**Foldable mini camera quadcopter: product brief**

**Who it is for**
- First-time flyers who want aerial pictures on holiday and at home, and carry the aircraft in a jacket pocket.
- We sell only online. Each aircraft travels as a single parcel, and most returns in this class are for broken parts, short flights and batteries that are awkward to charge.

**What it must do**
- Give a 1080p view ahead, set by hand anywhere from the horizon to at least 40° down, and a second view straight down.
- Fly for 9 minutes on one charge.
- Lift at least 1.5 times its own weight on a full battery. It carries nothing but its cameras.

**Size and mass**
- Folded, blades included: no more than 130 x 90 x 55 mm.
- Ready to fly: no more than 100 g.

**Battery**
- The owner changes it without tools, and can charge one while flying another.
- It charges from the USB micro-B lead that we already pack with other products (5 V), in 2.5 hours or less.
- It must pass the UN 38.3 transport tests.

**Use and abuse**
- Dry weather, 0 to 40 °C, light breeze, grass and dusty floors.
- A fall of 1 m onto a wooden floor may cost a blade, nothing more.
- The owner replaces a blade at home with one small screwdriver.
- Folded in its box, it survives 1 m parcel drops.

**Fits with**
- Our 2.4 GHz handset, and our phone app over Wi-Fi.

**Volume and price**
- 200,000 a year.
- Shop price about 49 dollars; factory cost, boxed, no more than 15 dollars.

**Open**
- Layout, materials, processes and suppliers are the designer's choice.

**Design reasoning**

## What 90 g and 9 minutes ask for

I design to 90 g, which leaves room under the 100 g limit. Each rotor then carries 0.090 x 9.81 / 4 = 0.22 N in hover, and about 0.39 N at 1.75 times the weight.

Large, slow rotors make the flight time. Ideal hover power falls as one over the diameter, so 80 mm rotors would need 106/80 = 1.3 times the power of 106 mm ones. I take 106 mm. The rotor centres stand 163 mm apart sideways and 117 mm fore and aft, so front and rear discs clear by 11 mm.

I estimate 2.4 N·mm at 6,400 rpm in hover, or 1.6 W at each shaft.

## Getting four long arms into a pocket

| Choice | Taken | Rejected | Why it loses |
|---|---|---|---|
| Folding | Front arms back on an upper level, rear arms forward on a lower one | All on one level, side by side | Each side grows by half a pod and half an arm, 10.75 + 4.85 = 15.6 mm: 77 + 31 = 108 mm wide, limit 90 |
| Drive | Brushed motor with gears | Same motor, direct | It gives 2.7 / 4.67 = 0.58 N·mm continuously; the rotor needs 2.4 |
| Motor position | Lying in the arm, crown gear | Upright in the pod | Can and shaft are 21 mm tall, in a pod 13.5 mm deep |
| Blades | Hinged at the hub | Rigid 106 mm rotor | Even laid lengthwise on the folded arms, front and rear rotors span 80 + 106 = 186 mm, limit 130 |

The levels set the height. An arm is 10 mm deep and its rotor stands 13.5 mm above it, 23.5 mm in all. The levels are 24 mm apart, and the upper rotors end 50 mm above the ground. Folded, the rear rotor caps pass 0.9 mm under the deck.

## Three shells for two levels

The belly cover carries the rear hinges, the lower body's deck carries the front ones, and the top shell closes both. Each arm drops onto a post from above, and the three mouldings need only a straight pull. With two shells, deck and floor would be one moulding, and the room between them would need slides in the mould.

## Hinges that hold, then give way

Each arm turns on a moulded post, 4.2 mm at its foot. A collar screw keeps the arm on it, and the top shell steadies the top of the arm's tube.

An acetal spring ring under each root has two nubs that ride over moulded teeth. A nub lifts 0.5 mm on a tooth, at an estimated 7 N/mm. The click-over torque is 2 nubs x 3.5 N x 4.4 mm x 1.8 (48° flanks with friction) = 55 N·mm. At both stops the nubs stay lifted 0.12 mm, which holds the arm with 13 N·mm.

Full rotor torque reacts with about 4.2 N·mm, so the arm stays open in flight. A frontal knock of 55 / 57 = 1 N at a front pod, 57 mm to the side of its hinge, folds the arm instead of loading the plastic.

## Rotor drive

A 9-tooth pinion on a 42-tooth crown gear gives 4.67 to 1.

| At one rotor | Needed | Available |
|---|---|---|
| Hover | 2.4 N·mm | 2.7 N·mm continuous |
| Full speed, 8,500 rpm | 2.4 x (8,500/6,400)² = 4.2 N·mm | 5 N·mm peak |

The 1.5 mm shaft runs in two bronze bushes. In hover the gear's nylon hub presses on the upper one with 0.22 N over 6 mm², about 0.04 MPa. A collar takes pushes to the lower bush, once the gear's thin web has given a little on the pinion.

Each motor draws 0.8 A x 3.7 V = 3.0 W and delivers 1.6 W, so about 1.4 W becomes heat in a closed arm. Eight holes above and four slots below let the rotor's wash through.

The hub is a push fit of about 35 N on crush ribs. Pulling it off for every new blade would wear them, and a loose rotor flies off and the aircraft drops. So the hub stays on its shaft: the owner undoes two screws from above and lifts off the cap with the blades. The screw heads are sunk in the caps, because the rear caps fold only 0.9 mm under the deck and a pan head stands 1.16 mm high.

## A battery that leaves the aircraft to charge

Hover takes 4 x 0.8 + 0.25 = 3.45 A, and the peak is 4 x 2.1 + 0.25 = 8.7 A. A 600 mAh, 20 C pouch cell supplies 12 A and weighs 15.5 g. The charger sits inside the pack, so a spare charges alone. At 0.3 A it takes 0.6 / 0.3 = 2 h plus the taper.

The pack slides in from the tail, and 3.5 N on a spring latch frees it.

## Cameras

The front camera tilts on two 3 mm pins in squeezed rubber rings. A motorised gimbal would add mass and cost for a view that the brief lets the owner set by hand. The second camera looks through the belly.

## Pieces, materials and processes

At 200,000 a year every plastic piece earns a mould. ABS serves where stiffness and screws matter.

| Pieces | Material | Process | What it asks of the shape |
|---|---|---|---|
| Shells, nose band, button | ABS | Injection moulding | Walls near 1 mm, draft; a slide for the band's tab holes |
| Arms, one cover for all four | ABS | Injection moulding | Open from below; a symmetric cover |
| Hubs, camera housing, battery case | ABS | Injection moulding | Two halves each |
| Spring rings | Acetal | Injection moulding | Gate away from the nubs |
| Crown gears | PA6 | Injection moulding | Teeth on a face |
| Blades, two hands | PP | Injection moulding | 0.3 mm trailing edge that still fills |
| Rotor shafts | Stainless steel 304 | Cold heading | Collar upset from the wire |
| Flight and charge boards | FR4 | Etched, placed, reflowed | Flat outlines |
| Barometer pad and cap | Foam | Die cutting | Flat outlines |

Bought: motors, pinions, bushes, cell, connectors, cameras, Wi-Fi board, switch, lamps, rubber rings and 36 screws.

## Leads through a folding joint

Two 0.6 mm leads run from each motor along the arm, round the hinge tube and out by a notch in the eye. A loop of slack in the body takes up the fold. The front camera's ribbon loops behind its tilt axis.

## Assembly and repair

1. Build the arms: bush, shaft with gear, motor, cover, spring ring.
2. Put the belly camera, Wi-Fi board, front camera and rear arms in the belly cover.
3. Screw on the lower body, then fit the front arms, flight board and nose band.
4. Lower the top shell and drive its six screws from below.
5. Push on the rotors and slide in the pack.

An arm can be changed after lifting the top shell, undoing the arm's hinge screw and unsoldering two leads.

## Check against the brief

| Target | Verdict |
|---|---|
| Folded 130 x 90 x 55 mm | Met as drawn: 116 x 82 x 50 mm with blades. To be checked with the larger pack, which may add at most 130 - 116 = 14 mm at the tail |
| 100 g | To be weighed as drawn: design figure 90 g, though my piece-by-piece estimate reaches 97 g. Missed with the cell that 9 minutes needs, at 97 + 12 = 109 g, until the saving in the next row is found |
| 9 minutes | Missed in lively flight, estimated at 6 to 8 minutes. Steady hover just reaches it at 90 g: 3.45 A x 0.15 h = 0.52 Ah of 0.60. For 9 minutes at the 6-minute rate and the full 100 g, the cell must hold at least 0.60 x 9/6 x (100/90)^1.5 = 1.05 Ah, in a larger pack. That adds about 15.5 x 0.75 = 12 g to the 97 g, so at least 9 g must be saved elsewhere, and the charger must give more than 1.05 / 2.5 = 0.42 A |
| Lift 1.5 times weight | 1.76 by (8,500/6,400)² on a full cell at 90 g, and 1.76 x 90/100 = 1.58 at 100 g; to be tested at 100 g, along with the motors' heat, because hover then takes 2.4 x 100/90 = 2.67 N·mm of their continuous 2.7. Lively flight overloads them: at the 6-minute rate each averages (0.60/0.1 - 0.25)/4 = 1.44 A, and 2.7 N·mm takes 1.2 A. A larger motor or better cooling must be worked out |
| Horizon to 40° down, 1080p; view below | Met: 0 to 45° |
| Tool-free battery, charged separately | Met |
| USB micro-B, 2.5 h | Socket met; time to be tested because of the taper |
| UN 38.3 | To be tested; the cell has its own protection board |
| Dry, 0 to 40 °C, breeze, dust | To be tested; the open pods admit grit and hair |
| 1 m fall | To be tested |
| Blade change with one screwdriver | Met: two screws from above, and the hub stays on its shaft |
| Parcel drops | To be tested |
| Handset and app | To be tested; both radios are fitted |
| 200,000 a year | Suits moulding and heading; capacity to be confirmed |
| 15 dollars | Not costed. Brushed motors, hand tilt, moulded detents, one arm cover for four places and mostly straight-pull moulds serve it |

Weak spots, still open:
- Nubs and teeth overlap by only 0.45 mm radially, so detent wear needs a cycle test. If the hold fades, the teeth must reach further in.
- An arm with its rotor is about 9 g at 50 mm, so 55 N·mm yields at roughly 12 g of shock. The aircraft must be packed folded, in a box insert that holds the arms; the insert isn't in the model yet and must be designed before the drop tests.

To the buyer: the model that follows still has the 600 mAh cell and its 0.3 A charger. At the same width and height the larger cell would be 45 x 1.05/0.60 = 79 mm long, 34 mm more than now, and the tail has room for 14 mm. So the battery bay must grow in width or height too, which is still to be worked out. Please hold the model's release until cell and charger are changed, the motors' overload is solved and the 9 g are saved.

design.py (build123d, millimetres) builds the pieces and their assembly, and ends with product, the parts list, where each made piece names the folder of its shop programs. Its other words: bodies: what moves as one, the first standing still; joins: how the copies of a body hold; joints: a tree, each at 0 in the pose drawn; holds_by: the pair that keeps a setting, or hand, or load; stops: copies that meet at the end of a range; couples: gears, screws, belts and cables; cables: drawn only; order: each copy with the way it comes from, and how far; show: about six seconds of the product at work; bends: pressed aside as the other moves; yearly: how many are made in a year; spec: the ratings, loads, sizes and flows of such a product; drives: what moves each axis; tools: tool points with their payload; balances: it walks, flies, swims or balances. Part 1 of 2:

FILE: design.py
"""Folding camera quadcopter. The nose points to -y; the aircraft's left side is +x."""

import functools
import math

from build123d import *


WALL, PLATE = 1.0, 1.1  # arm and belly wall; top shell, floor and deck
DRAFT, ROUND_DRAFT = 0.6, 1.2  # degrees, on flat and on round walls
SMALL, LARGE = 1.4, 1.7  # tapping screws
PILOT = {SMALL: 1.1, LARGE: 1.35}
CLEAR = {SMALL: 1.5, LARGE: 1.8}
HEAD = {SMALL: (2.7, 1.16), LARGE: (3.2, 1.41)}  # across, high
FLAT_HEAD, SUNK = 2.5, 0.1  # countersunk head of the small screw, and how far it lies under the face
COLLAR = (5.5, 0.4)  # under the head of a hinge screw: across, thick
BODY_SCREW_L = 6

# Axes. An arm: hinge x and y, height of its top, length, bearing when open, travel to the folded place, detent teeth, side of the crank
FRONT = dict(x=24.5, y=-25, top=36.5, length=66, bearing=-27.5, travel=118.5, teeth=14, hand=-1)
REAR = dict(x=20, y=29.5, top=12.5, length=68.5, bearing=23.5, travel=-109.5, teeth=12, hand=1)
ARMS = {"front left": (FRONT, 1), "front right": (FRONT, -1), "rear left": (REAR, 1), "rear right": (REAR, -1)}
ROTOR_BEARING = {"front left": 38.5, "front right": 142, "rear left": 138, "rear right": 39.5}
BLADE_SWING = 112.5
STOW = {"front left": (15, (78, -108)), "front right": (0, (93, -93)), "rear left": (-28, (112, -74)),
        "rear right": (28, (74, -112))}  # skew of the hub, swing of its blades
CAMERA_AT, CAMERA_TILT, CAMERA_DOWN = (0, -40.5, 14.5), 11, 45  # pivot, tilt as it stands, lowest tilt

# Top shell. Roof rows: y, height and half width of the sunken panel, x and height of the ridge, slope of the facet outside it
ROOF = [(-68, 38.1, 12.4, 14.9, 40.6, 0.1), (-57, 40.1, 12.7, 15, 42.1, 0.12), (-46, 41.7, 13.1, 15.1, 43.3, 0.14), (-35, 43, 13.5, 15.2, 44.3, 0.16),
        (-24, 43.8, 13.8, 15.2, 44.9, 0.19), (-13, 44.2, 14, 15.2, 45.1, 0.4), (-2, 44.2, 14.1, 15.1, 44.9, 0.8), (9, 43.8, 14, 14.9, 44.4, 1.05),
        (20, 43, 13.8, 14.6, 43.5, 1.25), (31, 41.7, 13.4, 14.2, 42.1, 1.4), (46, 38.9, 12.8, 13.5, 39.2, 1.5)]
NOSE_Y, WAIST_Y, TAIL_Y = -64.3, -10.5, 44
DECK_Z, CROWN_Z, SKIRT_Z, BELLY_Z = 28, 46, 6.5, 2.9  # top of the deck, above the roof, rim of the skirt, underside
# Plan corners from nose to tail: x and y at the deck, x and y above the roof, radius
PLAN = [(13.6, NOSE_Y, 14.2, NOSE_Y + 0.3, 0), (26, -54, 23.7, -55.4, 1.5), (28.8, -37, 26.2, -37.5, 30), (30.8, -22.5, 27.6, -21.6, 2),
        (18.2, -11, 18, -11, 7), (17.9, 20, 17.7, 20, 60), (14.6, TAIL_Y, 14.4, TAIL_Y - 0.2, 1.5)]
TAIL_BEVEL = [(35, 44), (45, 34)]  # y, z
EDGE_R, TAIL_R = 0.7, 1
CHIN_Y, CHIN_SLOPE = -36, 0.215  # the underside rises from here to the nose
LUG = [(11, 19.8), (25.9, 23.6, 4), (26.2, 33, 10), (21.8, 41.8, 10), (17, 47, 1.5), (11, 47)]
LUG_TOP = 18
BAND_T, TAB_T = 1.6, 1.2  # nose band, measured along y; its tabs
BAND_PEG, BAND_PEG_D = (11, -58.8), 1.6  # the tabs are pressed on these
LAMP_X, LAMP_Y, LAMP_Z, LAMP_D = 21.2, -54, 36, 3  # front of the flange of the lamp in each eye
BUTTON_Y, BUTTON_D, BUTTON_STOP_Z, BUTTON_TRAVEL, BUTTON_FLOAT = 9, 8, 42.3, 0.25, 0.3
SWITCH_H, PLUNGER_D, PLUNGER_FOOT, BUTTON_GRIP = 9.5, 3.5, 2.7, 3  # tactile switch 6 x 6, and how far the button is pressed on it
# Body screws: x, y, height of the head's seat
NOSE_SCREW, SHOULDER_SCREW, TAIL_SCREW, BELLY_SCREW = (11, -54, 32.8), (22, -40, 29.8), (17, 41, 4.6), (10, -24, 17)

# Lower body and belly
BAY_HALF, BAY_FRONT, BAY_FLOOR = 11.55, -16.3, 13.25  # battery bay
BAY_LIPS, BAY_LIP_L, BAY_RAMP = (-9.5, 13, 35), 9, (1.6, 0.6)  # ramp on each lip: long, deep
BAY_WINDOW = (BAY_HALF - 2.2, BAY_HALF + 0.12)  # x of each lip's edge, and of the wall's inner face above it
BAY_RIB = (11.4, 12.6, 33.5)  # the belly's ribs that carry the bay on the rear feet: x from and to, y of their front
BAY_STOP_X = 7.5  # ribs that the pack is pushed against
LATCH_Y = 41.5  # the edge that the battery's barb catches
CHEEK_X, CHEEK_Y, CHEEK_Z, FORK_HALF, FORK_Y = 15.8, -46, 10.3, 9.9, -32.1
FRONT_FOOT = [(-29.5, CHEEK_Z), (-25.4, 0, 0.8), (-20.3, 0, 0.8), (-19, CHEEK_Z)]  # y, z
REAR_FOOT = (14, 34, 2, 7)  # x, y, width, length
BELLY_BEVEL = 2.8
BOARD = dict(w=28, l=44, r=2, t=0.8, y=-2, z=32.5)  # flight board
BOARD_SCREW, BOARD_REST = (11.2, -2), (6, 15.5)
# Places on the flight board: pairs of lead holes (x, y of their middle), sockets and the barometer
LEAD_PITCH, MOTOR_PADS, LAMP_PADS, BATTERY_PADS = 3.6, (12.2, 16.2), (6.6, -16.2), (0, -16.7)
WIFI_SOCKET, ANTENNA_PAD, BAROMETER = (0, 19.2), (12.2, 11), (-9.5, 7)
PAD, PAD_WINDOW, PAD_T, PAD_R = (9, 9.6), (3, 3.6), 2, 0.6  # foam round and over the barometer
WIFI = dict(w=20, l=32, t=0.8, y=7, z=5.6)
BOTTOM_CAMERA_Y, BOTTOM_CAMERA_W = 33, 6.5

# Arm: origin on the rotor's axis, level with the arm's top; x points outward and y to the side that faces out when folded
ARM_HALF, ARM_DEPTH, CRANK = 4.85, 10, 2.8
STEP_OUT, STEP_IN, NECK_OUT, NECK_IN = -56.5, -51.5, -62, -57  # the slanted step and the corners of the crank
TWIST = (0.3, -1.1)  # the top's inner and outer edge at the step
EYE_R, EYE_TOP, EYE_BOTTOM, EYE_ROOF = 5.8, -1.3, -7.1, -2.8
SLOT_TOP, SLOT_BOTTOM = -1.1, -8.5
PIVOT_D, PIVOT_FOOT, PIVOT_TOP = 6.3, -7.9, 1.7  # tube through the eye
HINGE_POST_D, HINGE_PLAY, HINGE_FLOAT = 4.2, 0.2, 0.1  # the post that it turns on, at its foot; play across and along it
LEAD_NOTCH = (205, 1.7, -3.8)  # the motor leads leave the eye on its inner side: bearing, width, top
RETAINER_T, RETAINER_R, PEG_D, PEG_L, PEG_FREE = 0.8, (3.6, 4.75), 1, 2.7, 0.7  # spring ring, free in the eye but for its two pegs
PEG_CRUSH = 0.09  # a six-sided peg is this much larger over its corners than its hole
TOOTH_H, TOOTH_R, TOOTH_RUN = 0.9, (4.2, 5.2), 0.9  # detent teeth; run of a flank for each mm of height
NUB_H, NUB_TIP = 1, 0.26
VENT_D, VENT_FIRST, VENT_PITCH, VENT_ROWS = 2.1, -13.3, 4.6, 4.6
POD_R, POD_TOP, POD_BAND, POD_BORE_R, POD_SEAM = 8.5, 2.8, -1, 7.4, -5.2
POD_LEDGE, POD_SHOULDER = 0.2, 1.5  # the band stands this far inside the wall below it
POD_SLOT_R, POD_SLOT_W, POD_SLOT_ARC = 5.9, 1.1, 50
EAR_Y, EAR_R = 9, 1.75
BEAK_X, TONGUE_W = 10.4, 3.2
COVER_END, COVER_SCREW_X, COVER_SEAT = -50, -45, -8.7
CRADLES, CRADLE_GRIP = (-10.9, -20.2), 0.1
COVER_VENT = (2.4, 5)  # outlets under the motor

# Drive
MOTOR_D, MOTOR_L, MOTOR_SHAFT, MOTOR_SHAFT_L, MOTOR_X, MOTOR_Z = 7, 16, 1, 5, -8.6, -5
MODULE, PINION_TEETH, CROWN_TEETH, BACKLASH, PINION_L = 0.3, 9, 42, 0.1, 4
CROWN_IN, CROWN_OUT, CROWN_WEB = 6.15, 6.95, (-3, -2.1)
SHAFT_D, SHAFT_L, SHAFT_Z, PRESS = 1.5, 18.6, -8.6, 0.05
SHAFT_COLLAR, SHAFT_FLATS, SHAFT_FLATS_L = (2.4, 0.5), 1.1, 2  # collar under the crown gear: across, thick; flats at the top
ROTOR_DROP, ROTOR_RISE = 0.15, 0.1  # end float to the lower and to the upper bush; at rest the crown gear lies on the pinion, and its web gives to a push
HUB_PRESS = 0.09  # on crush ribs, a push fit of about 35 N: the hub stays on its shaft when a blade is changed
HUB_RIBS, HUB_RIB_ARC, HUB_RIB_L, HUB_RIB_LEAD = 6, 12, 2.5, 0.4  # count, width in degrees, length, lead-in
HUB_PLAY, HUB_FLATS_PLAY, HUB_GRIP = 0.06, 0.02, 1.4  # play of the bore between the ribs, and of its flats; length of the flats
BUSH_D, BUSH_L, BUSH_FLANGE, UPPER_BUSH_Z, LOWER_BUSH_Z = 3, 2, (4, 0.4), 0.5, -7  # z of each flange's thrust face

# Rotor, at the arm's heights
HUB_HALF, HUB_W, HUB_STEM = 6, 7.2, (4.6, 4)  # blade pivots from the axis; width; stem's diameter and lower end
HUB_BASE, HUB_CAP, POST_D = (8.1, 9.4), (11.4, 13.5), 3.2
HUB_BOSS = 5.2  # lower end of the two bosses under the base that take the hub screws
TONGUE_T, TONGUE_R, TONGUE_L = 1.8, 3.4, 10.5
GATE_FLAT = 3.1  # from the pivot to a flat behind the blade's eye, which keeps the gate's stub off the hub's boss
# Blade rows, from its pivot and the tongue's underside: x, leading edge y and z, trailing edge y and z, camber, thickness
BLADE = [(2.4, 2.4, 1, -2.4, 0.7, 0.1, 1), (5, 4.2, 1.4, -3.9, 0.4, 0.2, 1), (7.4, 5.8, 1.7, -5.7, -1, 0.5, 1), (10.5, 7.2, 1.8, -7.4, -2.3, 0.7, 1),
         (47, 3.1, -2.5, -3.9, -3.9, 0.3, 0.85)]
AEROFOIL = [(0.015, 0.46), (0.06, 0.78), (0.15, 0.95), (0.3, 1)]  # its nose: share of the chord, share of the thickness
BLADE_TAIL, TRAILING_EDGE, TIP_R = (1.1, 0.76), 0.3, 1.2  # how far ahead of the trailing edge it is still this thick, and so fills

# Camera housing: origin on the pivot, looking along -y
CAMERA_FACE, CAMERA_SPLIT, CAMERA_R, CAMERA_HALF = -9.6, 1.5, 7.8, 9.45
CAMERA_ROWS = [(CAMERA_FACE, 7.9, 8.9, 5.9), (-5.6, 9.1, 9.35, 7.4), (0, CAMERA_HALF - 0.1, CAMERA_HALF, 7.65)]  # y, half width at corner and middle, half height
CAMERA_RING_X = 11.7  # friction rings inside the cheeks
RING_CORD, RING_GAP, RING_ROOM = 1, 0.8, 1.15  # their cord, squeezed to, and the length of the groove
LENS_D, CAMERA_PIN_D, CAMERA_SCREW_X, CAMERA_LUG = 8.2, 3, 6.7, (4.8, 10.8)  # stop lug: x, reach

# Battery pack
PACK = dict(half=11.4, front=-15.1, back=51, low=13.4, seam=21.4, high=26.75, wall=1.05)
PACK_NOSE, PACK_PIN = (1, 0.6), (9.1, 45.5)  # lead-in above and below: long, deep; the pins that locate the halves
PACK_SLOT = (16, 3.8, 6)  # vents: long, wide, pitch
GRIP_Y, GRIP_H, THUMB_H = (46.2, 48.3, 50.4), 0.6, 2.6  # ribs under the pack's end and on its latch, for finger and thumb
CELL = dict(w=20, l=45, t=9, y=-4.5, end=4, step=3.5)  # its first 4 mm are the protection board, which lies 3.5 above its underside
CHARGER = dict(w=20, l=12, r=1, t=0.8, y=-7.9, z=15)  # charge board; then places on it: the cell's three sense leads, the socket's mouth
CHARGE_PADS, CHARGE_PITCH, USB_MOUTH = (7.6, -0.2), 2, -7.1
USB_W, USB_L, USB_H = 7.5, 5.6, 2.6  # USB micro-B receptacle
LATCH_W, LATCH_T, LATCH_ROOT, LATCH_TRAVEL, BARB, BARB_W = 12, 1.4, 29, 2.4, 0.7, 7
PLUG_W, PLUG_H, PLUG_PITCH, SOCKET_L, SOCKET_TAG = 9, 5, 4.6, 4.4, 3


def tan(degrees):
    return math.tan(math.radians(degrees))


def polar(r, degrees, about=(0, 0)):
    return (about[0] + r * math.cos(math.radians(degrees)), about[1] + r * math.sin(math.radians(degrees)))


def both_sides(half):
    """A symmetric outline from its +x half, listed from nose to tail."""
    return [*half, *[(-p[0], *p[1:]) for p in half[::-1]]]


def on_side(points, side):
    return [(side * p[0], *p[1:]) for p in points]


def pair(x, y, *_):
    return [(x, y), (-x, y)]


def oblong(x0, x1, y0, y1, r=0):
    return [(x0, y0, r), (x1, y0, r), (x1, y1, r), (x0, y1, r)]


def outline(corners, inset=0.0):
    """A face through corners (x, y) or (x, y, radius), drawn inward by inset."""
    if sum(a[0] * b[1] - b[0] * a[1] for a, b in zip(corners, [*corners[1:], corners[0]])) < 0:
        corners = corners[::-1]
    spots, bends = [Vector(*c[:2]) for c in corners], []
    for k, here in enumerate(spots):
        come, go = (here - spots[k - 1]).normalized(), (spots[(k + 1) % len(spots)] - here).normalized()
        turn = math.atan2(come.cross(go).Z, come.dot(go))
        left = Vector(-come.Y - go.Y, come.X + go.X).normalized()
        here = here + left * (inset / math.cos(turn / 2))
        if len(corners[k]) > 2 and corners[k][2]:
            r = max(corners[k][2] - math.copysign(1, turn) * inset, 0.2)
            run = r * math.tan(abs(turn) / 2)
            bends.append([here - come * run, here + left * math.copysign(r / math.cos(turn / 2) - r, turn), here + go * run])
        else:
            bends.append([here])
    edges = []
    for bend, after in zip(bends, [*bends[1:], bends[0]]):
        if len(bend) > 1:
            edges.append(Edge.make_three_point_arc(*bend))
        edges.append(Edge.make_line(bend[-1], after[0]))
    return Face(Wire(edges))


def block(corners, z0, z1, draft=0.0, inset=0.0, mode=Mode.ADD, plane=Plane.XY):
    """Feature: an outline drawn from z0 to z1, narrowing by draft on the way."""
    start = plane.offset(z0) * outline(corners, inset)
    if draft:
        loft([start, plane.offset(z1) * outline(corners, inset + abs(z1 - z0) * tan(draft))], ruled=True, mode=mode)
    else:
        extrude(start, amount=abs(z1 - z0), dir=plane.z_dir * math.copysign(1, z1 - z0), mode=mode)


def across(profile, x0=-60, x1=60, mode=Mode.ADD):
    """Feature: a side profile (y, z) drawn along x."""
    block(profile, x0, x1, mode=mode, plane=Plane.YZ)


def boss(places, d, z0, z1, draft=ROUND_DRAFT, mode=Mode.ADD, plane=Plane.XY):
    """Feature: round bosses of diameter d at z0, narrowing by draft toward z1."""
    high, way = abs(z1 - z0), plane.z_dir * math.copysign(1, z1 - z0)
    with Locations(*[Plane(plane.from_local_coords((*p, z0)), z_dir=way).location for p in places]):
        if draft and high > 3:
            Cone(d / 2, d / 2 - high * tan(draft), high, align=(Align.CENTER, Align.CENTER, Align.MIN), mode=mode)
        else:
            Cylinder(d / 2, high, align=(Align.CENTER, Align.CENTER, Align.MIN), mode=mode)


def bore(places, d, z0, z1, draft=0.0, plane=Plane.XY):
    """Feature: holes of diameter d at their mouth z0."""
    boss(places, d, z0, z1, draft, Mode.SUBTRACT, plane)


def lead_in(places, d, z, way, size=0.3, plane=Plane.XY):
    """Feature: a chamfer at the mouth z of holes that run in the direction way."""
    with Locations(*[Plane(plane.from_local_coords((*p, z)), z_dir=plane.z_dir * way).location for p in places]):
        Cone(d / 2 + size, d / 2 - 0.1, size + 0.1, align=(Align.CENTER, Align.CENTER, Align.MIN), mode=Mode.SUBTRACT)


def countersink(places, z, way=1):
    """Feature: countersunk holes for the small screws, from the face z in the direction way."""
    lead_in(places, CLEAR[SMALL], z, way, (FLAT_HEAD - CLEAR[SMALL]) / 2 + SUNK)


def turned(profile, mode=Mode.ADD):
    """Feature: a profile (r, z) revolved about z."""
    revolve(Plane.XZ * outline(profile), Axis.Z, mode=mode)


def sector(r0, r1, a0, a1, about=(0, 0)):
    """A face between two radii and two bearings."""
    arcs = [[(*polar(r, a, about), 0) for a in (a0, (a0 + a1) / 2, a1)] for r in (r0, r1)]
    return Face(Wire([Edge.make_line(arcs[0][0], arcs[1][0]), Edge.make_three_point_arc(*arcs[1]), Edge.make_line(arcs[1][2], arcs[0][2]),
                      Edge.make_three_point_arc(*arcs[0][::-1])]))


AFT = Plane(origin=(0, 0, 0), x_dir=(-1, 0, 0), z_dir=(0, 1, 0))  # sketches (-x, z), drawn along +y
OUTWARD = Plane.YZ  # sketches (y, z), drawn along +x


def arm_place(arm, side):
    """Where an open arm's own coordinates lie."""
    bearing = arm["bearing"] if side > 0 else 180 - arm["bearing"]
    return Location((side * arm["x"], arm["y"], arm["top"]), (0, 0, bearing)) * Location((arm["length"], side * arm["hand"] * CRANK, 0))


def crank_corners(length, r):
    """The crank's outer and inner corner, and where its facets meet a circle r about the hinge."""
    hinge, out = (-length, -CRANK), []
    for corner, way in (((NECK_OUT, ARM_HALF), 1), ((NECK_IN, -ARM_HALF), -1)):
        dx, dy = corner[0] - hinge[0], corner[1] - hinge[1]
        out += [corner, polar(r, math.degrees(math.atan2(dy, dx) + way * math.acos(r / math.hypot(dx, dy))), hinge)]
    return out


@functools.cache
def arm_slot(name):
    """The room that an arm's root sweeps in the body; its two jambs are the arm's stops."""
    arm, side = ARMS[name]
    out, out_eye, inner, inner_eye = crank_corners(arm["length"], EYE_R + 0.3)

    def swung(p, angle):
        x, y = p[0] + arm["length"], arm["hand"] * (p[1] + CRANK)
        r, a = math.hypot(x, y), math.degrees(math.atan2(y, x)) + arm["bearing"] + angle
        return polar(r, a, (arm["x"], arm["y"]))

    far = STEP_IN + 4
    corners = [swung(p, 0) for p in (out_eye, out, (far, ARM_HALF))] + [swung((far + 10, 0), arm["travel"] / 2)]
    corners += [swung(p, arm["travel"]) for p in ((far, -ARM_HALF), inner, inner_eye)]
    low, high = arm["top"] + SLOT_BOTTOM, arm["top"] + SLOT_TOP
    with BuildPart() as slot:
        block(on_side(corners, side), low, high, draft=DRAFT, inset=0.02)
        boss([(side * arm["x"], arm["y"])], 2 * EYE_R + 0.9, low, high)
    return slot.part


def chin(y):
    """Height of the underside of the nose and shoulders."""
    return DECK_Z - PLATE + max(CHIN_Y - y, 0) * CHIN_SLOPE


def below_chin(lift, back):
    """Side profile of all that lies under the chin, raised by lift, as far aft as back."""
    return [(-90, -20), (back, -20), (back, chin(0) + lift), (CHIN_Y, chin(0) + lift), (-90, chin(-90) + lift)]


def plan(z):
    f = (z - DECK_Z) / (CROWN_Z - DECK_Z)
    return [(x0 + (x1 - x0) * f, y0 + (y1 - y0) * f, r) for x0, y0, x1, y1, r in PLAN]


def band_region():
    """Plan of the slice of the nose that is the band."""
    (x0, y0, _), (x1, y1, _) = plan(37)[:2]
    return both_sides([(40, -80), (40, y1 + BAND_T - 0.6), (x1 - 0.6, y1 + BAND_T - 0.6), (x0 - 0.3, y0 + BAND_T - 0.3)])


@functools.cache
def hull(wall=0.0):
    """The faceted body as one solid, or what lies wall inside it."""
    with BuildPart() as body:
        sections = []
        for y, panel, half, x, ridge, slope in ROOF:
            edge = x + wall * ((ridge - panel) / 8 - slope / (1 + math.hypot(1, slope)))
            right = [(34, -10), (34, ridge - wall * math.hypot(1, slope) - slope * (34 - x)), (edge, ridge - wall * 1.1),
                     (half + wall * (ridge - panel) / 6, panel - wall)]
            sections.append(AFT.offset(y) * outline(both_sides(right)))
        loft(sections)
        low = -wall
        loft([Plane.XY.offset(z) * outline(both_sides(plan(z)), wall) for z in (low, CROWN_Z + 1)], ruled=True, mode=Mode.INTERSECT)
        (y0, z0), (y1, z1) = TAIL_BEVEL
        block([(y0 - 10, z0 + 10), (y1 + 10, z1 - 10), (y1 + 10, z0 + 10)], -40, 40, inset=-wall, mode=Mode.SUBTRACT, plane=Plane.YZ)
    return body.part


@functools.cache
def skin():
    """The hull with its top edges and the crease over its tail rounded."""
    with BuildPart() as body:
        add(hull())
        bevel = body.faces().sort_by(lambda f: f.normal_at().Y + f.normal_at().Z)[-1]
        fillet(bevel.edges().sort_by(Axis.Z)[-5:], TAIL_R)
        sides = [f for f in body.faces() if abs(f.normal_at().Z) < 0.3]
        rim = [e for f in sides for e in f.edges() if e.bounding_box().min.Z > 30]
        fillet(rim, EDGE_R)
    return body.part


def lug_room(side):
    return on_side([(9, 19.3), *LUG[1:-1], (BAY_HALF + 1.6, LUG[-1][1]), (BAY_HALF + 1.6, TAIL_Y), (9, TAIL_Y)], side)


@functools.cache
def under_shell():
    """All that lies below the top shell's rim: the chin, the belly, the arm slots and the mouth of the bay."""
    with BuildPart() as under:
        across(below_chin(PLATE, WAIST_Y))
        block(oblong(-60, 60, -90, 90), -20, BELLY_Z + PLATE)
        with BuildPart() as tray:
            block(oblong(-60, 60, -90, 90), 0, SKIRT_Z)
            for side in (1, -1):
                block(on_side(LUG, side), 0, SKIRT_Z, inset=-0.1, mode=Mode.SUBTRACT)
        block(oblong(-BAY_HALF - 1.3, BAY_HALF + 1.3, 15, 90), 0, DECK_Z, draft=DRAFT, inset=-0.3)
        add([arm_slot(name) for name in ARMS])
        for side in (1, -1):  # ends the skirt square ahead of each rear slot
            block(on_side(oblong(14, 19.5, 20.2, 25), side), 0, REAR["top"] + SLOT_TOP, draft=DRAFT)
    return under.part


def hinges(arm):
    return pair(arm["x"], arm["y"])


def make_top_shell():
    """Faceted roof and skirt, with a lug over each rear hinge and a socket for every arm's pivot."""
    with BuildPart() as inside:  # ribs and bosses
        for arm, roof in ((FRONT, CROWN_Z), (REAR, LUG_TOP - 0.5)):
            mouth = arm["top"] + SLOT_TOP
            boss(hinges(arm), PIVOT_D + 2.6, mouth, roof, -ROUND_DRAFT)
            for side in (1, -1):  # each socket is tied to the wall beside it
                block(on_side(oblong(arm["x"] + 3.3, arm["x"] + 7, arm["y"] - 2.8, arm["y"] + 2.8), side), mouth, roof, draft=-DRAFT)
                if arm is FRONT:  # and to the back of the shoulder
                    block(on_side(oblong(arm["x"] + 0.5, arm["x"] + 6, arm["y"] + 2, arm["y"] + 7), side), mouth, roof, draft=-DRAFT)
            bore(hinges(arm), PIVOT_D + HINGE_PLAY, mouth, roof, ROUND_DRAFT)
        for screw, start, roof in ((NOSE_SCREW, NOSE_SCREW[2] + 1 + TAB_T, CROWN_Z), (SHOULDER_SCREW, SHOULDER_SCREW[2] + 1, CROWN_Z),
                                   (TAIL_SCREW, TAIL_SCREW[2] + 1, LUG_TOP - 0.5)):
            boss(pair(*screw), 2 * LARGE, start, roof, -ROUND_DRAFT)
        boss([(0, BUTTON_Y)], BUTTON_D + 2.4, BUTTON_STOP_Z, CROWN_Z, -ROUND_DRAFT)
    with BuildPart() as room:
        add(hull(PLATE))
        for side in (1, -1):
            block(lug_room(side), -1, LUG_TOP - PLATE, draft=DRAFT, inset=PLATE)
        add(inside.part, mode=Mode.SUBTRACT)
    with BuildPart() as shell:
        for side in (1, -1):
            block(on_side(LUG, side), 0, LUG_TOP, draft=DRAFT, inset=-0.05)
        fillet(shell.edges().group_by(Axis.Z)[-1], EDGE_R)
        add(skin())
        add(room.part, mode=Mode.SUBTRACT)
        add(under_shell(), mode=Mode.SUBTRACT)
        block(band_region(), 0, 60, mode=Mode.SUBTRACT)
        for arm in (FRONT, REAR):
            bore(hinges(arm), PIVOT_D + HINGE_PLAY, arm["top"] + SLOT_TOP, arm["top"] + PIVOT_TOP + COLLAR[1], ROUND_DRAFT)
            lead_in(hinges(arm), PIVOT_D + HINGE_PLAY, arm["top"] + SLOT_TOP, 1, 0.5)
        bore(pair(*TAIL_SCREW), 2 * LARGE + 2, 0, TAIL_SCREW[2] + 1)
        for screw, start in ((NOSE_SCREW, 1 + TAB_T), (SHOULDER_SCREW, 1), (TAIL_SCREW, 1)):
            bore(pair(*screw), PILOT[LARGE], screw[2] + start, screw[2] + BODY_SCREW_L + 0.6, ROUND_DRAFT)
            lead_in(pair(*screw), PILOT[LARGE], screw[2] + start, 1, 0.2)
        bore([(0, BUTTON_Y)], BUTTON_D + 0.4, BUTTON_STOP_Z, CROWN_Z)
        lead_in([(0, BUTTON_Y)], BUTTON_D + 0.4, BUTTON_STOP_Z, 1)
    return shell.part


def make_nose_band():
    """The dark front of the nose, with an eye for a lamp at each corner."""
    x, y, seat = NOSE_SCREW
    with BuildPart() as band:
        add(skin())
        block(band_region(), 0, 60, mode=Mode.INTERSECT)
        across(below_chin(0, 0), mode=Mode.SUBTRACT)
        with BuildPart() as back:  # lamp sleeves and the two tabs that the nose screws pass
            boss(pair(LAMP_X, LAMP_Z), LAMP_D + 2.1, LAMP_Y, LAMP_Y - 8, -ROUND_DRAFT, plane=AFT)
            for side in (1, -1):
                block(oblong(side * x - 2.2, side * x + 2.2, seat + 1.03, seat + 0.97 + TAB_T), y + 2.4, NOSE_Y, draft=-DRAFT, plane=AFT)
            add(hull(WALL / 2), mode=Mode.INTERSECT)
        bore(pair(LAMP_X, LAMP_Z), LAMP_D + 0.25, LAMP_Y, NOSE_Y, ROUND_DRAFT, AFT)
        bore(pair(x, y), CLEAR[LARGE], seat, seat + 3)
        bore(pair(*BAND_PEG), BAND_PEG_D - 0.04, seat, seat + 3)
    return band.part


def make_power_button():
    """A cap pressed on the switch's plunger; the shell comes down over it."""
    top, r, grip, flange = ROOF[7][1], BUTTON_D / 2, PLUNGER_D / 2 - 0.02, BUTTON_STOP_Z - BUTTON_FLOAT
    seat = BOARD["z"] + BOARD["t"] + SWITCH_H
    low = seat - BUTTON_GRIP
    with BuildPart() as button:  # the flange lies a little under the shell, which so never presses the switch
        turned([(0, seat), (grip, seat), (grip, low + 0.3), (grip + 0.3, low), (grip + WALL, low), (grip + WALL + 0.05, flange - WALL), (r + 0.9, flange - WALL),
                (r + 0.9, flange), (r, flange), (r, top, 0.4), (0, top)])
    return button.part


def post_core(arm):
    """Where the pin that cores a hinge post from below begins and ends."""
    return arm["top"] + SLOT_BOTTOM - PLATE, arm["top"] + PIVOT_TOP - BODY_SCREW_L - 1.6


def hinge_seat(arm):
    """Feature: the post and the ring of teeth under each of two arms. The last gaps lie past both stops, so the nubs press the arm against them.
    A nub is lifted 0.12 at a stop and 0.5 on a tooth, by 7 N a mm: the arm is held with 13 N mm and clicks over at 55."""
    floor, foot, top = arm["top"] + SLOT_BOTTOM, arm["top"] + PIVOT_FOOT - HINGE_FLOAT, arm["top"] + PIVOT_TOP + 0.02
    pitch = 360 / arm["teeth"]
    past = math.copysign(-abs(arm["travel"]) % pitch / 2, arm["travel"])
    boss(hinges(arm), PIVOT_D, floor - 0.5, foot)
    r = HINGE_POST_D / 2 - (top - foot) * tan(ROUND_DRAFT)
    with BuildPart(mode=Mode.PRIVATE) as post:
        turned([(0, foot), (HINGE_POST_D / 2 + 0.25, foot), (HINGE_POST_D / 2, foot + 0.25), (r, top - 0.3), (r - 0.3, top), (0, top)])
    with Locations(*hinges(arm)):
        add(post.part)
    bore(hinges(arm), PILOT[LARGE], top, top - BODY_SCREW_L - 0.6, ROUND_DRAFT)
    lead_in(hinges(arm), PILOT[LARGE], top, -1, 0.2)
    bore(hinges(arm), 1.8, *post_core(arm), ROUND_DRAFT)
    half = TOOTH_R[0] * math.radians(pitch) / 2 - 0.03
    crest = half - TOOTH_RUN * TOOTH_H
    with BuildPart(mode=Mode.PRIVATE) as one:
        block(both_sides([(half, -0.3), (half, 0), (crest, TOOTH_H)]), *TOOTH_R, plane=OUTWARD)
    for side in (1, -1):
        gap = arm["bearing"] + 90 - past
        with Locations((side * arm["x"], arm["y"], floor)):
            with PolarLocations(0, arm["teeth"], (gap if side > 0 else 180 - gap) + pitch / 2):
                add(one.part)


def screw_cup(screw, floor):
    """Feature: sunken seats for two body screws in a floor."""
    boss(pair(*screw), HEAD[LARGE][0] + 2.2, screw[2] + 1, floor, -ROUND_DRAFT)


def screw_recess(screw, floor):
    bore(pair(*screw), HEAD[LARGE][0] + 0.3, screw[2], floor, -ROUND_DRAFT)
    bore(pair(*screw), CLEAR[LARGE], screw[2], screw[2] + 1)


@functools.cache
def bay_windows():
    """The openings in the deck through which the bay's lips, their ramps and the plug's seat are moulded. The side walls run on past them."""
    run, drop = BAY_RAMP
    with BuildPart() as windows:
        for y in BAY_LIPS:
            end = y + BAY_LIP_L / 2
            for side in (1, -1):
                block(on_side(oblong(*BAY_WINDOW, y - BAY_LIP_L / 2, y + BAY_LIP_L / 2), side), BAY_FLOOR, DECK_Z + 0.5, draft=-DRAFT)
                # a pack that comes in low rides up on each lip
                across([(end - run, BAY_FLOOR), (end, BAY_FLOOR - drop), (end, BAY_FLOOR)], side * BAY_WINDOW[0], side * BAY_WINDOW[1])
        block(oblong(-PLUG_W / 2, PLUG_W / 2, BAY_FRONT - 12, BAY_FRONT + 5), PACK["seam"] - PLUG_H / 2, DECK_Z + 0.5, draft=-DRAFT)
    return windows.part


def make_lower_body():
    """Chin and deck: it carries the front hinges and the flight board, and the battery bay hangs under it."""
    under, (_, pivot_y, pivot_z), edge = DECK_Z - PLATE, CAMERA_AT, BAY_HALF + 1.2
    with BuildPart() as body:
        front = plan(DECK_Z + 2)[:3] + [(29.8, -22, 3), PLAN[4][:2], (PLAN[4][0], WAIST_Y), (edge, WAIST_Y), (edge, TAIL_Y)]
        block(both_sides(front), under, CROWN_Z)
        across(below_chin(PLATE, 90), mode=Mode.INTERSECT)
        across(below_chin(0, 90), mode=Mode.SUBTRACT)
        block(band_region(), 0, 60, mode=Mode.SUBTRACT)
        # battery bay
        for corners in (on_side(oblong(BAY_HALF - 0.05, edge, BAY_FRONT - 1.2, TAIL_Y), 1), on_side(oblong(BAY_HALF - 0.05, edge, BAY_FRONT - 1.2, TAIL_Y), -1),
                        oblong(-BAY_HALF - 0.5, BAY_HALF + 0.5, BAY_FRONT - 1.2, BAY_FRONT + 0.05)):
            block(corners, under, BAY_FLOOR - WALL, draft=DRAFT)
        for y in BAY_LIPS:
            for side in (1, -1):
                block(on_side(oblong(BAY_WINDOW[0], BAY_HALF + 0.5, y - BAY_LIP_L / 2, y + BAY_LIP_L / 2), side), BAY_FLOOR - WALL, BAY_FLOOR)
        add(bay_windows(), mode=Mode.SUBTRACT)
        for x, _ in pair(BAY_STOP_X, 0):  # the pack stops on these, 0.3 short of the plug's housing
            block(oblong(x - 0.6, x + 0.6, BAY_FRONT - 0.5, PACK["front"] - 0.05), under, BAY_FLOOR - WALL, draft=DRAFT)
        for y0, y1 in ((-7, 11), (19, LATCH_Y)):  # the rear window takes the battery's barb
            block(oblong(-LATCH_W / 2, LATCH_W / 2, y0, y1, 0.5), under - 1, DECK_Z + 1, mode=Mode.SUBTRACT)
        hinge_seat(FRONT)
        # board supports, screw seats, the nose band's pegs and the fingers that hold the camera
        boss(pair(*BOARD_SCREW), 3.2, BOARD["z"], DECK_Z - 0.5, -ROUND_DRAFT)
        bore(pair(*BOARD_SCREW), PILOT[SMALL], BOARD["z"], DECK_Z - 0.2)
        lead_in(pair(*BOARD_SCREW), PILOT[SMALL], BOARD["z"], -1, 0.2)
        boss(pair(*BOARD_REST), 1.6, BOARD["z"], DECK_Z - 0.5, -ROUND_DRAFT)
        for screw in (NOSE_SCREW, SHOULDER_SCREW):
            screw_cup(screw, chin(screw[1]))
        tip = NOSE_SCREW[2] + 1 + TAB_T
        boss(pair(*BAND_PEG), BAND_PEG_D, chin(BAND_PEG[1]) + PLATE / 2, tip, 0)
        with Locations(*[(*p, tip) for p in pair(*BAND_PEG)]):
            Cone(BAND_PEG_D / 2, BAND_PEG_D / 2 - 0.3, 0.4, align=(Align.CENTER, Align.CENTER, Align.MIN))
        across([(-90, 0), (CHIN_Y, 0), (CHIN_Y, chin(0)), (-90, chin(-90))], mode=Mode.SUBTRACT)
        for screw in (NOSE_SCREW, SHOULDER_SCREW):
            screw_recess(screw, chin(screw[1]) - 1)
        boss(pair(*BELLY_SCREW), 2 * LARGE, BELLY_SCREW[2] + 1, under + 0.5, -ROUND_DRAFT)
        bore(pair(*BELLY_SCREW), PILOT[LARGE], BELLY_SCREW[2] + 1, BELLY_SCREW[2] + BODY_SCREW_L + 0.6, ROUND_DRAFT)
        lead_in(pair(*BELLY_SCREW), PILOT[LARGE], BELLY_SCREW[2] + 1, 1, 0.2)
        stop = pivot_z + CAMERA_LUG[1] * math.sin(math.radians(CAMERA_DOWN)) + math.cos(math.radians(CAMERA_DOWN))
        for side in (1, -1):
            block(on_side(oblong(FORK_HALF + 0.05, FORK_HALF + 1.15, pivot_y - 1.4, pivot_y + 1.4), side), pivot_z + CAMERA_PIN_D / 2 + 0.1, chin(pivot_y) + 0.6,
                  draft=-DRAFT)
            block(on_side(oblong(CAMERA_LUG[0] - 0.6, CAMERA_LUG[0] + 0.6, FORK_Y - 2.6, FORK_Y - 0.4), side), stop, under + 0.5, draft=-DRAFT)
    return body.part


def belly_plan():
    return both_sides([(CHEEK_X, CHEEK_Y, 2), (CHEEK_X + 0.4, -24, 20), (PLAN[4][0] - 0.1, WAIST_Y), *plan(SKIRT_Z)[5:]])


def belly_profile():
    return [(CHEEK_Y - 2, 40), (CHEEK_Y - 0.3, CHEEK_Z, 5), (FRONT_FOOT[0][0], CHEEK_Z), (-26.8, BELLY_Z), (60, BELLY_Z), (60, 40)]


@functools.cache
def belly_hull(wall=0.0):
    """The belly as one solid, or what lies wall inside it."""
    with BuildPart() as body:
        levels = [(BELLY_Z - 0.5 + 0.5 * wall, BELLY_BEVEL + 0.4), (SKIRT_Z + 0.5 * wall, 0), (36, -(36 - SKIRT_Z) * tan(DRAFT))]
        loft([Plane.XY.offset(z) * outline(belly_plan(), wall + inset) for z, inset in levels], ruled=True)
        block(belly_profile(), -30, 30, inset=wall * PLATE, mode=Mode.INTERSECT, plane=Plane.YZ)
        block(oblong(-FORK_HALF, FORK_HALF, -60, FORK_Y), 36, 0, draft=-DRAFT, inset=0.1 - wall * 0.95, mode=Mode.SUBTRACT)
    return body.part


@functools.cache
def above_belly():
    """All that lies above the belly's rim."""
    with BuildPart() as above:
        block(oblong(-60, 60, -90, 90), SKIRT_Z, 60)
        across(below_chin(0, WAIST_Y), mode=Mode.SUBTRACT)
        block(oblong(-BAY_HALF - 1.15, BAY_HALF + 1.15, TAIL_Y - 2, 90), SKIRT_Z, BAY_FLOOR - WALL, mode=Mode.SUBTRACT)
        for side in (1, -1):
            block(on_side([(BAY_HALF + 1.5, 20.3), *LUG[1:-1], (BAY_HALF + 1.5, LUG[-1][1])], side), BELLY_Z + PLATE, SKIRT_Z + 1, inset=-0.15)
            block(on_side(oblong(FORK_HALF - 2, FORK_HALF + 2.6, CAMERA_AT[1] - CAMERA_PIN_D / 2 - 0.1, CAMERA_AT[1] + CAMERA_PIN_D / 2 + 0.1), side),
                  CAMERA_AT[2], 40, draft=-DRAFT)
            boss([CAMERA_AT[1:]], CAMERA_PIN_D + 0.2, side * (FORK_HALF - 1.9), side * (FORK_HALF + 2.5), 0, plane=OUTWARD)
        block(oblong(-6.2, 6.2, FORK_Y - 2, FORK_Y + 3), CAMERA_AT[2] - 1, 40, draft=-DRAFT)
        add([arm_slot("rear left"), arm_slot("rear right")])
    return above.part


def make_belly_cover():
    """Floor, feet and the two cheeks that hold the camera; it carries the rear hinges."""
    floor = BELLY_Z + PLATE
    with BuildPart() as belly:
        add(belly_hull())
        with BuildPart() as feet:
            across(FRONT_FOOT)
            block(belly_plan(), SKIRT_Z, -1, draft=4, mode=Mode.INTERSECT)
            block(belly_plan(), SKIRT_Z + 0.1, -1, draft=-DRAFT, inset=2.2, mode=Mode.SUBTRACT)
        add(belly_hull(WALL), mode=Mode.SUBTRACT)
        for side in (1, -1):
            block(on_side([(BAY_HALF, 19.9), *LUG[1:-1], (BAY_HALF + 1.5, LUG[-1][1]), (BAY_HALF + 1.5, 40), (BAY_HALF, 40)], side), BELLY_Z, floor)
            x, y, w, l = REAR_FOOT
            block(oblong(side * x - w / 2, side * x + w / 2, y - l / 2, y + l / 2, 0.8), BELLY_Z, 0, draft=4)
        add(above_belly(), mode=Mode.SUBTRACT)
        hinge_seat(REAR)
        with BuildPart() as saddles:  # they squeeze the camera's friction rings and shut them in
            (_, y, z), pin = CAMERA_AT, CAMERA_PIN_D / 2
            for side in (1, -1):
                inner, pocket, outer = (side * (CAMERA_RING_X + dx) for dx in (-0.8, RING_ROOM / 2, RING_ROOM / 2 + WALL))
                block(oblong(inner, outer, y - pin - RING_GAP - PLATE, y + pin + RING_GAP + PLATE), z + 1.6, CHEEK_Z, draft=-DRAFT)
                for r, end in ((pin + RING_GAP, pocket), (pin + 0.15, outer + side)):
                    bore([(y, z)], 2 * r, inner - side, end, plane=OUTWARD)
                    mouth = both_sides([(r, z), (r + 0.02, z + 1.1), (r + 0.3, z + 1.7)])
                    across([(y + dy, at) for dy, at in mouth], inner - side, end, Mode.SUBTRACT)
            add(belly_hull(WALL / 2), mode=Mode.INTERSECT)
        # screw seats, board pads, camera pocket, vents, locating lips and the ribs under the bay
        for screw in (TAIL_SCREW, BELLY_SCREW):
            screw_cup(screw, floor - 0.3)
            screw_recess(screw, BELLY_Z - 0.1)
        boss([(s * (WIFI["w"] / 2 - 2), WIFI["y"] + t * (WIFI["l"] / 2 - 2)) for s in (1, -1) for t in (1, -1)], 3, floor - 0.3, WIFI["z"])
        half = BOTTOM_CAMERA_W / 2 + 0.05
        pocket = oblong(-half, half, BOTTOM_CAMERA_Y - half, BOTTOM_CAMERA_Y + half)
        block(pocket, floor - 0.3, floor + 2.2, inset=-WALL)
        block(pocket, floor, floor + 3, mode=Mode.SUBTRACT)
        bore([(0, BOTTOM_CAMERA_Y)], 4.2, floor, 0)
        with BuildSketch(Plane.XY.offset(BELLY_Z)):
            with Locations((0, WIFI["y"] - 3)):
                with GridLocations(1, 4, 1, 9):
                    SlotOverall(11, 1.6)
        extrude(amount=PLATE, mode=Mode.SUBTRACT)
        with BuildPart() as lips:
            for side in (1, -1):
                block(on_side(oblong(15.9, 17, -4, 12), side), floor - 0.3, SKIRT_Z + 1.3, draft=DRAFT)
                block(on_side(oblong(*BAY_RIB, TAIL_Y), side), floor - 0.3, BAY_FLOOR - WALL, draft=DRAFT)
            add(belly_hull(WALL / 2), mode=Mode.INTERSECT)
    return belly.part


def arm_plan(length):
    out, out_eye, inner, inner_eye = crank_corners(length, EYE_R - 0.1)
    return [(0, -ARM_HALF), (0, ARM_HALF), out, out_eye, inner_eye, inner]


def behind_step(shift):
    run = (STEP_OUT - STEP_IN) / ARM_HALF / 2
    return [(-90, -12), ((STEP_IN + STEP_OUT) / 2 - 12 * run + shift, -12), ((STEP_IN + STEP_OUT) / 2 + 12 * run + shift, 12), (-90, 12)]


def cut_arm_top(drop):
    """Feature: cuts the arm's top, which is level at the pod and leans outward at the step."""
    mean, lean = sum(TWIST) / 2, (TWIST[1] - TWIST[0]) / ARM_HALF / 2
    rows = [OUTWARD.offset(x) * outline([(-12, f * (mean - 12 * lean) - drop), (12, f * (mean + 12 * lean) - drop), (12, 6), (-12, 6)])
            for x, f in ((1, -0.15), (STEP_OUT - 1, 1))]
    loft(rows, ruled=True, mode=Mode.SUBTRACT)


@functools.cache
def arm_body(length, wall=0.0):
    """Beam, crank and eye as one solid, or what lies wall inside them."""
    low = -ARM_DEPTH - wall
    with BuildPart() as body:
        block(arm_plan(length), low, 1, draft=DRAFT, inset=wall)
        boss([(-length, -CRANK)], 2 * (EYE_R + 0.05 - 0.9 * wall), low, 1)
        cut_arm_top(wall)
        foot = EYE_TOP + wall * (EYE_ROOF - EYE_TOP)
        loft([Plane.XY.offset(foot + rise) * outline(behind_step(0.2 * wall + rise)) for rise in (0, 5)], ruled=True, mode=Mode.SUBTRACT)  # ramp down to the eye
    return body.part


@functools.cache
def under_arm():
    """All that lies below the arm's rim: the gap under the root and the place of the cover."""
    with BuildPart() as under:
        loft([Plane.XY.offset(z) * outline(behind_step(shift)) for z, shift in ((-ARM_DEPTH - 0.5, 1.5), (EYE_BOTTOM, 0))], ruled=True)
        block(oblong(-EAR_R - 0.05, 20, -20, 20), -ARM_DEPTH - 0.5, POD_SEAM, draft=DRAFT)
        block(oblong(-POD_R - 1, 0, -ARM_HALF + WALL + 0.02, ARM_HALF - WALL - 0.02), -ARM_DEPTH - 0.5, -ARM_DEPTH + WALL)
        block(oblong(-100, 30, -30, 30), -30, -ARM_DEPTH)
    return under.part


def retainer_pegs(about=(0, 0)):
    return [polar(sum(RETAINER_R) / 2, bearing, about) for bearing in (0, 180)]


def lead_notch(length):
    """The way out of the eye for the motor leads; the retainer keeps them up in it."""
    (bearing, wide, top), hinge = LEAD_NOTCH, (-length, -CRANK, 0)
    with BuildPart() as notch:
        block(oblong(EYE_R - 1.6, EYE_R + 1, -wide / 2, wide / 2), EYE_BOTTOM - 0.5, top, draft=ROUND_DRAFT, plane=Plane(hinge, x_dir=polar(1, bearing)))
    return notch.part


def vents():
    return [VENT_FIRST - k * VENT_PITCH for k in range(4)]


@functools.cache
def arm(length):
    """Eye, crank, beam and the top of the gear pod, open from below; the motor lies under the vents."""
    hinge, ears, roof = (-length, -CRANK), [(0, EAR_Y), (0, -EAR_Y)], POD_TOP - WALL
    ledge = EYE_BOTTOM + RETAINER_T + PEG_FREE
    seat = UPPER_BUSH_Z + BUSH_FLANGE[1]
    with BuildPart() as room:  # all of the inside
        add(arm_body(length, WALL))
        block(oblong(MOTOR_X, 2, -9, 9), -20, 2, mode=Mode.SUBTRACT)
        for x in CRADLES:
            block(oblong(x - 0.5, x + 0.5, -9, 9), MOTOR_Z - 1.5, 2, draft=-DRAFT, mode=Mode.SUBTRACT)
        grip = (MOTOR_D - CRADLE_GRIP) / 2  # the cradles reach past the motor's middle and grip it
        boss([(0, MOTOR_Z)], 2 * grip, MOTOR_X, MOTOR_X - MOTOR_L - 0.1, 0, plane=OUTWARD)
        across(both_sides([(grip, MOTOR_Z), (grip + 0.02, MOTOR_Z - 1), (grip + 0.3, MOTOR_Z - 1.6)]), MOTOR_X, MOTOR_X - MOTOR_L - 0.1)
        block(oblong(MOTOR_X - MOTOR_L - 1.1, MOTOR_X - MOTOR_L - 0.1, -9, 9), MOTOR_Z + 1.6, 2, mode=Mode.SUBTRACT)
        boss([(COVER_SCREW_X, 0)], 3.1, COVER_SEAT + 1, 1, -ROUND_DRAFT, Mode.SUBTRACT)
        with BuildSketch(Plane.XY.offset(ledge)):  # a rib across the eye takes the retainer's pegs
            with Locations((hinge[0] - 1, hinge[1])):
                SlotCenterToCenter(sum(RETAINER_R) + 2, PEG_D + 1.6)
        extrude(amount=6, taper=-DRAFT, mode=Mode.SUBTRACT)
        turned([(0, -ARM_DEPTH - 1), (POD_BORE_R + 0.2, -ARM_DEPTH - 1), (POD_BORE_R - 0.07, roof - 0.6), (POD_BORE_R - 0.6, roof), (2.6, roof), (2.5, seat),
                (BUSH_D / 2 + 0.15, seat),
                (BUSH_D / 2 - 0.02, seat + 0.2), (BUSH_D / 2 - 0.02, UPPER_BUSH_Z + BUSH_L), (0, UPPER_BUSH_Z + BUSH_L)])
        block(oblong(MOTOR_X - 0.5, -6, -1.9, 1.9), -ARM_DEPTH - 1, MOTOR_Z + 1.9, draft=DRAFT)
    with BuildPart() as part:
        add(arm_body(length))
        band = POD_R - POD_LEDGE
        turned([(0, -ARM_DEPTH), (POD_R + 0.2, -ARM_DEPTH), (POD_R, POD_BAND), (band, POD_BAND + 0.1), (band - 0.08, POD_TOP, POD_SHOULDER), (4.3, POD_TOP),
                (4, POD_TOP + 0.3), (2.6, POD_TOP + 0.3), (2.3, POD_TOP + 0.7), (0, POD_TOP + 0.7)])
        boss(ears, 2 * EAR_R - 0.5, POD_SEAM, -0.3)
        add(room.part, mode=Mode.SUBTRACT)
        add(under_arm(), mode=Mode.SUBTRACT)
        block(oblong(POD_BORE_R + 0.15, BEAK_X - 0.9, -TONGUE_W / 2, TONGUE_W / 2), POD_SEAM - 2.4, POD_SEAM + 0.4)  # locates the cover
        # the pivot runs on the body's post over its whole length, and its top in the shell's socket
        boss([hinge], PIVOT_D, EYE_TOP, PIVOT_TOP - 0.5, 0)
        with Locations((*hinge, PIVOT_TOP - 0.5)):
            Cone(PIVOT_D / 2, COLLAR[0] / 2, 0.5, align=(Align.CENTER, Align.CENTER, Align.MIN))
        boss([hinge], PIVOT_D, PIVOT_FOOT, EYE_ROOF + 0.5, -ROUND_DRAFT)
        bore([hinge], HINGE_POST_D + HINGE_PLAY, PIVOT_FOOT, PIVOT_TOP, ROUND_DRAFT)
        lead_in([hinge], HINGE_POST_D + HINGE_PLAY, PIVOT_FOOT, 1)
        bore(retainer_pegs(hinge), PEG_D, ledge, EYE_BOTTOM + RETAINER_T + PEG_L)
        add(lead_notch(length), mode=Mode.SUBTRACT)
        bore([(0, 0)], SHAFT_D + 0.9, 0, POD_TOP + 1)
        bore(ears, PILOT[SMALL], POD_SEAM, -1.2, ROUND_DRAFT)
        bore([(COVER_SCREW_X, 0)], PILOT[SMALL], COVER_SEAT + 1, COVER_SEAT + 5.7, ROUND_DRAFT)
        bore([(x, s * VENT_ROWS / 2) for x in vents() for s in (1, -1)], VENT_D + 0.05, 1.2, -2, ROUND_DRAFT)
        with BuildSketch(Plane.XY.offset(roof - 0.5)):
            for bearing in (0, 120, 240):
                add(sector(POD_SLOT_R - POD_SLOT_W / 2, POD_SLOT_R + POD_SLOT_W / 2, bearing - POD_SLOT_ARC / 2, bearing + POD_SLOT_ARC / 2))
        extrude(amount=2, mode=Mode.SUBTRACT)
    return part.part


def make_front_left_arm():
    return mirror(arm(FRONT["length"]), Plane.XZ)


def make_front_right_arm():
    return arm(FRONT["length"])


def make_rear_left_arm():
    return arm(REAR["length"])


def make_rear_right_arm():
    return mirror(arm(REAR["length"]), Plane.XZ)

def tongue_notch():
    with BuildPart() as notch:
        half = TONGUE_W / 2 + 0.2
        across(both_sides([(half, POD_SEAM - 3.1), (half + 0.03, POD_SEAM - 0.7), (half + 0.7, POD_SEAM), (half + 0.7, 0)]), 6, 12)
    return notch.part


def make_arm_cover():
    """Closes the arm from below, clamps the motor in its cradles and holds the lower bush. The rotor's wash leaves through it."""
    floor, half, ears = -ARM_DEPTH + WALL, ARM_HALF - WALL - 0.12, [(0, EAR_Y), (0, -EAR_Y)]
    seat = LOWER_BUSH_Z - BUSH_FLANGE[1]
    with BuildPart() as cover:
        boss([(0, 0)], 2 * POD_R + 0.2, POD_SEAM, -ARM_DEPTH)
        block([(2.6, -7.9), (8.2, -6.8, 6), (BEAK_X, -2.6, 7), (BEAK_X, 2.6, 7), (8.2, 6.8, 6), (2.6, 7.9)], POD_SEAM, -ARM_DEPTH, draft=DRAFT)
        boss(ears, 2 * EAR_R, POD_SEAM, -ARM_DEPTH)
        bore([(0, 0)], 2 * POD_BORE_R + 0.15, POD_SEAM, floor, ROUND_DRAFT)
        block(oblong(-20, -EAR_R + 0.05, -20, 20), -ARM_DEPTH, 0, draft=-DRAFT, mode=Mode.SUBTRACT)
        add(tongue_notch(), mode=Mode.SUBTRACT)
        # floor, vents, cradles, bush seat and screw seats
        boss([(0, 0)], 2 * POD_BORE_R + 0.1, -ARM_DEPTH, floor)
        block(oblong(COVER_END, 0, -half, half), -ARM_DEPTH, floor)
        block(oblong(COVER_END, COVER_END + WALL, -half, half), floor, EYE_BOTTOM - 0.2)
        with BuildSketch(Plane.XY.offset(-ARM_DEPTH)):
            with Locations(*[(x, 0) for x in vents()]):
                SlotOverall(COVER_VENT[1], COVER_VENT[0], rotation=90)
        extrude(amount=WALL, mode=Mode.SUBTRACT)
        with BuildPart() as cradles:
            for x in CRADLES:
                block(oblong(x - 0.5, x + 0.5, -half, half), floor, MOTOR_Z - 1.8)
            bore([(0, MOTOR_Z)], MOTOR_D - CRADLE_GRIP / 2, -30, 0, plane=OUTWARD)
        boss([(0, 0)], BUSH_D + 2, floor, seat)
        bore([(0, 0)], BUSH_D - 0.04, seat, floor)
        lead_in([(0, 0)], BUSH_D - 0.04, seat, -1, 0.15)
        boss([(COVER_SCREW_X, 0)], HEAD[SMALL][0] + 2.2, floor, COVER_SEAT + 1)
        bore([(COVER_SCREW_X, 0)], HEAD[SMALL][0] + 0.3, -ARM_DEPTH, COVER_SEAT)
        bore([(COVER_SCREW_X, 0), *ears], CLEAR[SMALL], -ARM_DEPTH, POD_SEAM)
        countersink(ears, -ARM_DEPTH)
    return cover.part


def make_hinge_retainer():
    """A spring ring that closes the eye from below. It hangs on two pegs, and the nub halfway between them on each side clicks over the teeth."""
    inner, outer = RETAINER_R
    with BuildPart() as retainer:
        with BuildSketch():
            Circle(outer)
            Circle(inner, mode=Mode.SUBTRACT)
        extrude(amount=RETAINER_T)
        with BuildSketch(Plane.XY.offset(RETAINER_T)):  # the pegs' corners crush in the round holes; the nubs' preload keeps them bottomed there
            with Locations(*retainer_pegs()):
                RegularPolygon((PEG_D + PEG_CRUSH) / 2, 6)
        extrude(amount=PEG_L)
        chamfer(retainer.edges().group_by(Axis.Z)[-1], 0.15)
        foot = NUB_TIP / 2 + 0.75 * NUB_H
        for bearing in (90, 270):
            block(both_sides([(foot, 0.2), (foot, 0), (NUB_TIP / 2, -NUB_H)]), inner + 0.1, outer - 0.1, plane=OUTWARD.rotated((0, 0, bearing)))
    return retainer.part


def flank(r):
    """Half the angle that a pinion tooth spans at radius r."""
    pitch = MODULE * PINION_TEETH / 2
    involute = lambda a: math.tan(a) - a
    base = pitch * math.cos(math.radians(20))
    return (math.pi * MODULE / 2 - BACKLASH / 4) / pitch / 2 + involute(math.radians(20)) - involute(math.acos(min(base / r, 1)))


def make_pinion():
    pitch = MODULE * PINION_TEETH / 2
    root, base, tip = pitch - 1.25 * MODULE, pitch * math.cos(math.radians(20)), pitch + 0.9 * MODULE
    side = [polar(r, math.degrees(flank(r))) for r in (base, (base + tip) / 2, tip)]
    foot = polar(root - 0.1, math.degrees(flank(base)) * 0.9)
    with BuildPart() as pinion:
        with BuildSketch(mode=Mode.PRIVATE) as tooth:
            with BuildLine():
                for s in (1, -1):
                    Line((foot[0], s * foot[1]), (side[0][0], s * side[0][1]))
                    ThreePointArc(*[(x, s * y) for x, y in side])
                for x, y in (foot, side[2]):
                    Line((x, y), (x, -y))
            make_face()
        with BuildSketch():
            Circle(root)
            with PolarLocations(0, PINION_TEETH):
                add(tooth.sketch)
        extrude(amount=PINION_L)
        bore([(0, 0)], MOTOR_SHAFT - 0.04, 0, PINION_L)
        lead_in([(0, 0)], MOTOR_SHAFT - 0.04, 0, 1, 0.1)
    return pinion.part


def make_crown_gear():
    """Pressed down to the shaft's collar. Its teeth face down onto the pinion; its hub carries the lift into the upper bush."""
    pitch = MODULE * PINION_TEETH / 2
    tip, root = MOTOR_Z + pitch - 0.8 * MODULE, MOTOR_Z + pitch + 1.25 * MODULE
    low, high = LOWER_BUSH_Z + ROTOR_DROP + SHAFT_COLLAR[1], UPPER_BUSH_Z - ROTOR_RISE

    def gap(r):  # at each radius the teeth are the rack that rolls on the pinion there
        rolls = r * PINION_TEETH / CROWN_TEETH
        slope = math.tan(math.acos(pitch * math.cos(math.radians(20)) / rolls))
        half = lambda z: rolls * flank(rolls) + BACKLASH / 2 + (MOTOR_Z + rolls - z) * slope
        return OUTWARD.offset(r) * outline([(-half(tip - 0.02), tip - 0.02), (half(tip - 0.02), tip - 0.02), (half(root), root), (-half(root), root)])

    with BuildPart() as gear:
        (web0, web1), r = CROWN_WEB, (SHAFT_D - PRESS) / 2
        turned([(r + 0.15, low), (1.65, low), (1.7, web0), (CROWN_IN, web0), (CROWN_IN, tip), (CROWN_OUT, tip), (CROWN_OUT, web1), (1.7, web1), (1.65, high),
                (r + 0.15, high), (r, high - 0.2), (r, low + 0.2)])
        space = loft([gap(CROWN_IN - 0.03), gap(CROWN_OUT + 0.02)], ruled=True, mode=Mode.PRIVATE)
        with PolarLocations(0, CROWN_TEETH, 180):
            add(space, mode=Mode.SUBTRACT)
        bore([polar(3.9, 72 * k) for k in range(5)], 2.4, web0, web1)
    return gear.part


def shaft_profile():
    r, edge, collar = SHAFT_D / 2, 0.2, SHAFT_COLLAR[0] / 2
    low = LOWER_BUSH_Z + ROTOR_DROP - SHAFT_Z
    high = low + SHAFT_COLLAR[1]
    return [(0, 0), (r - edge, 0), (r, edge), (r, low), (collar, low), (collar, high), (r, high), (r, SHAFT_L - edge), (r - edge, SHAFT_L), (0, SHAFT_L)]


def make_rotor_shaft():
    """Its collar takes every push on the hub to the lower bush, and every pull through the crown gear's hub to the upper one."""
    with BuildPart() as shaft:  # knurled under the crown gear
        turned(shaft_profile())
        for side in (1, -1):
            block(on_side(oblong(SHAFT_FLATS / 2, SHAFT_D, -1, 1), side), SHAFT_L - SHAFT_FLATS_L, SHAFT_L, mode=Mode.SUBTRACT)
    return shaft.part
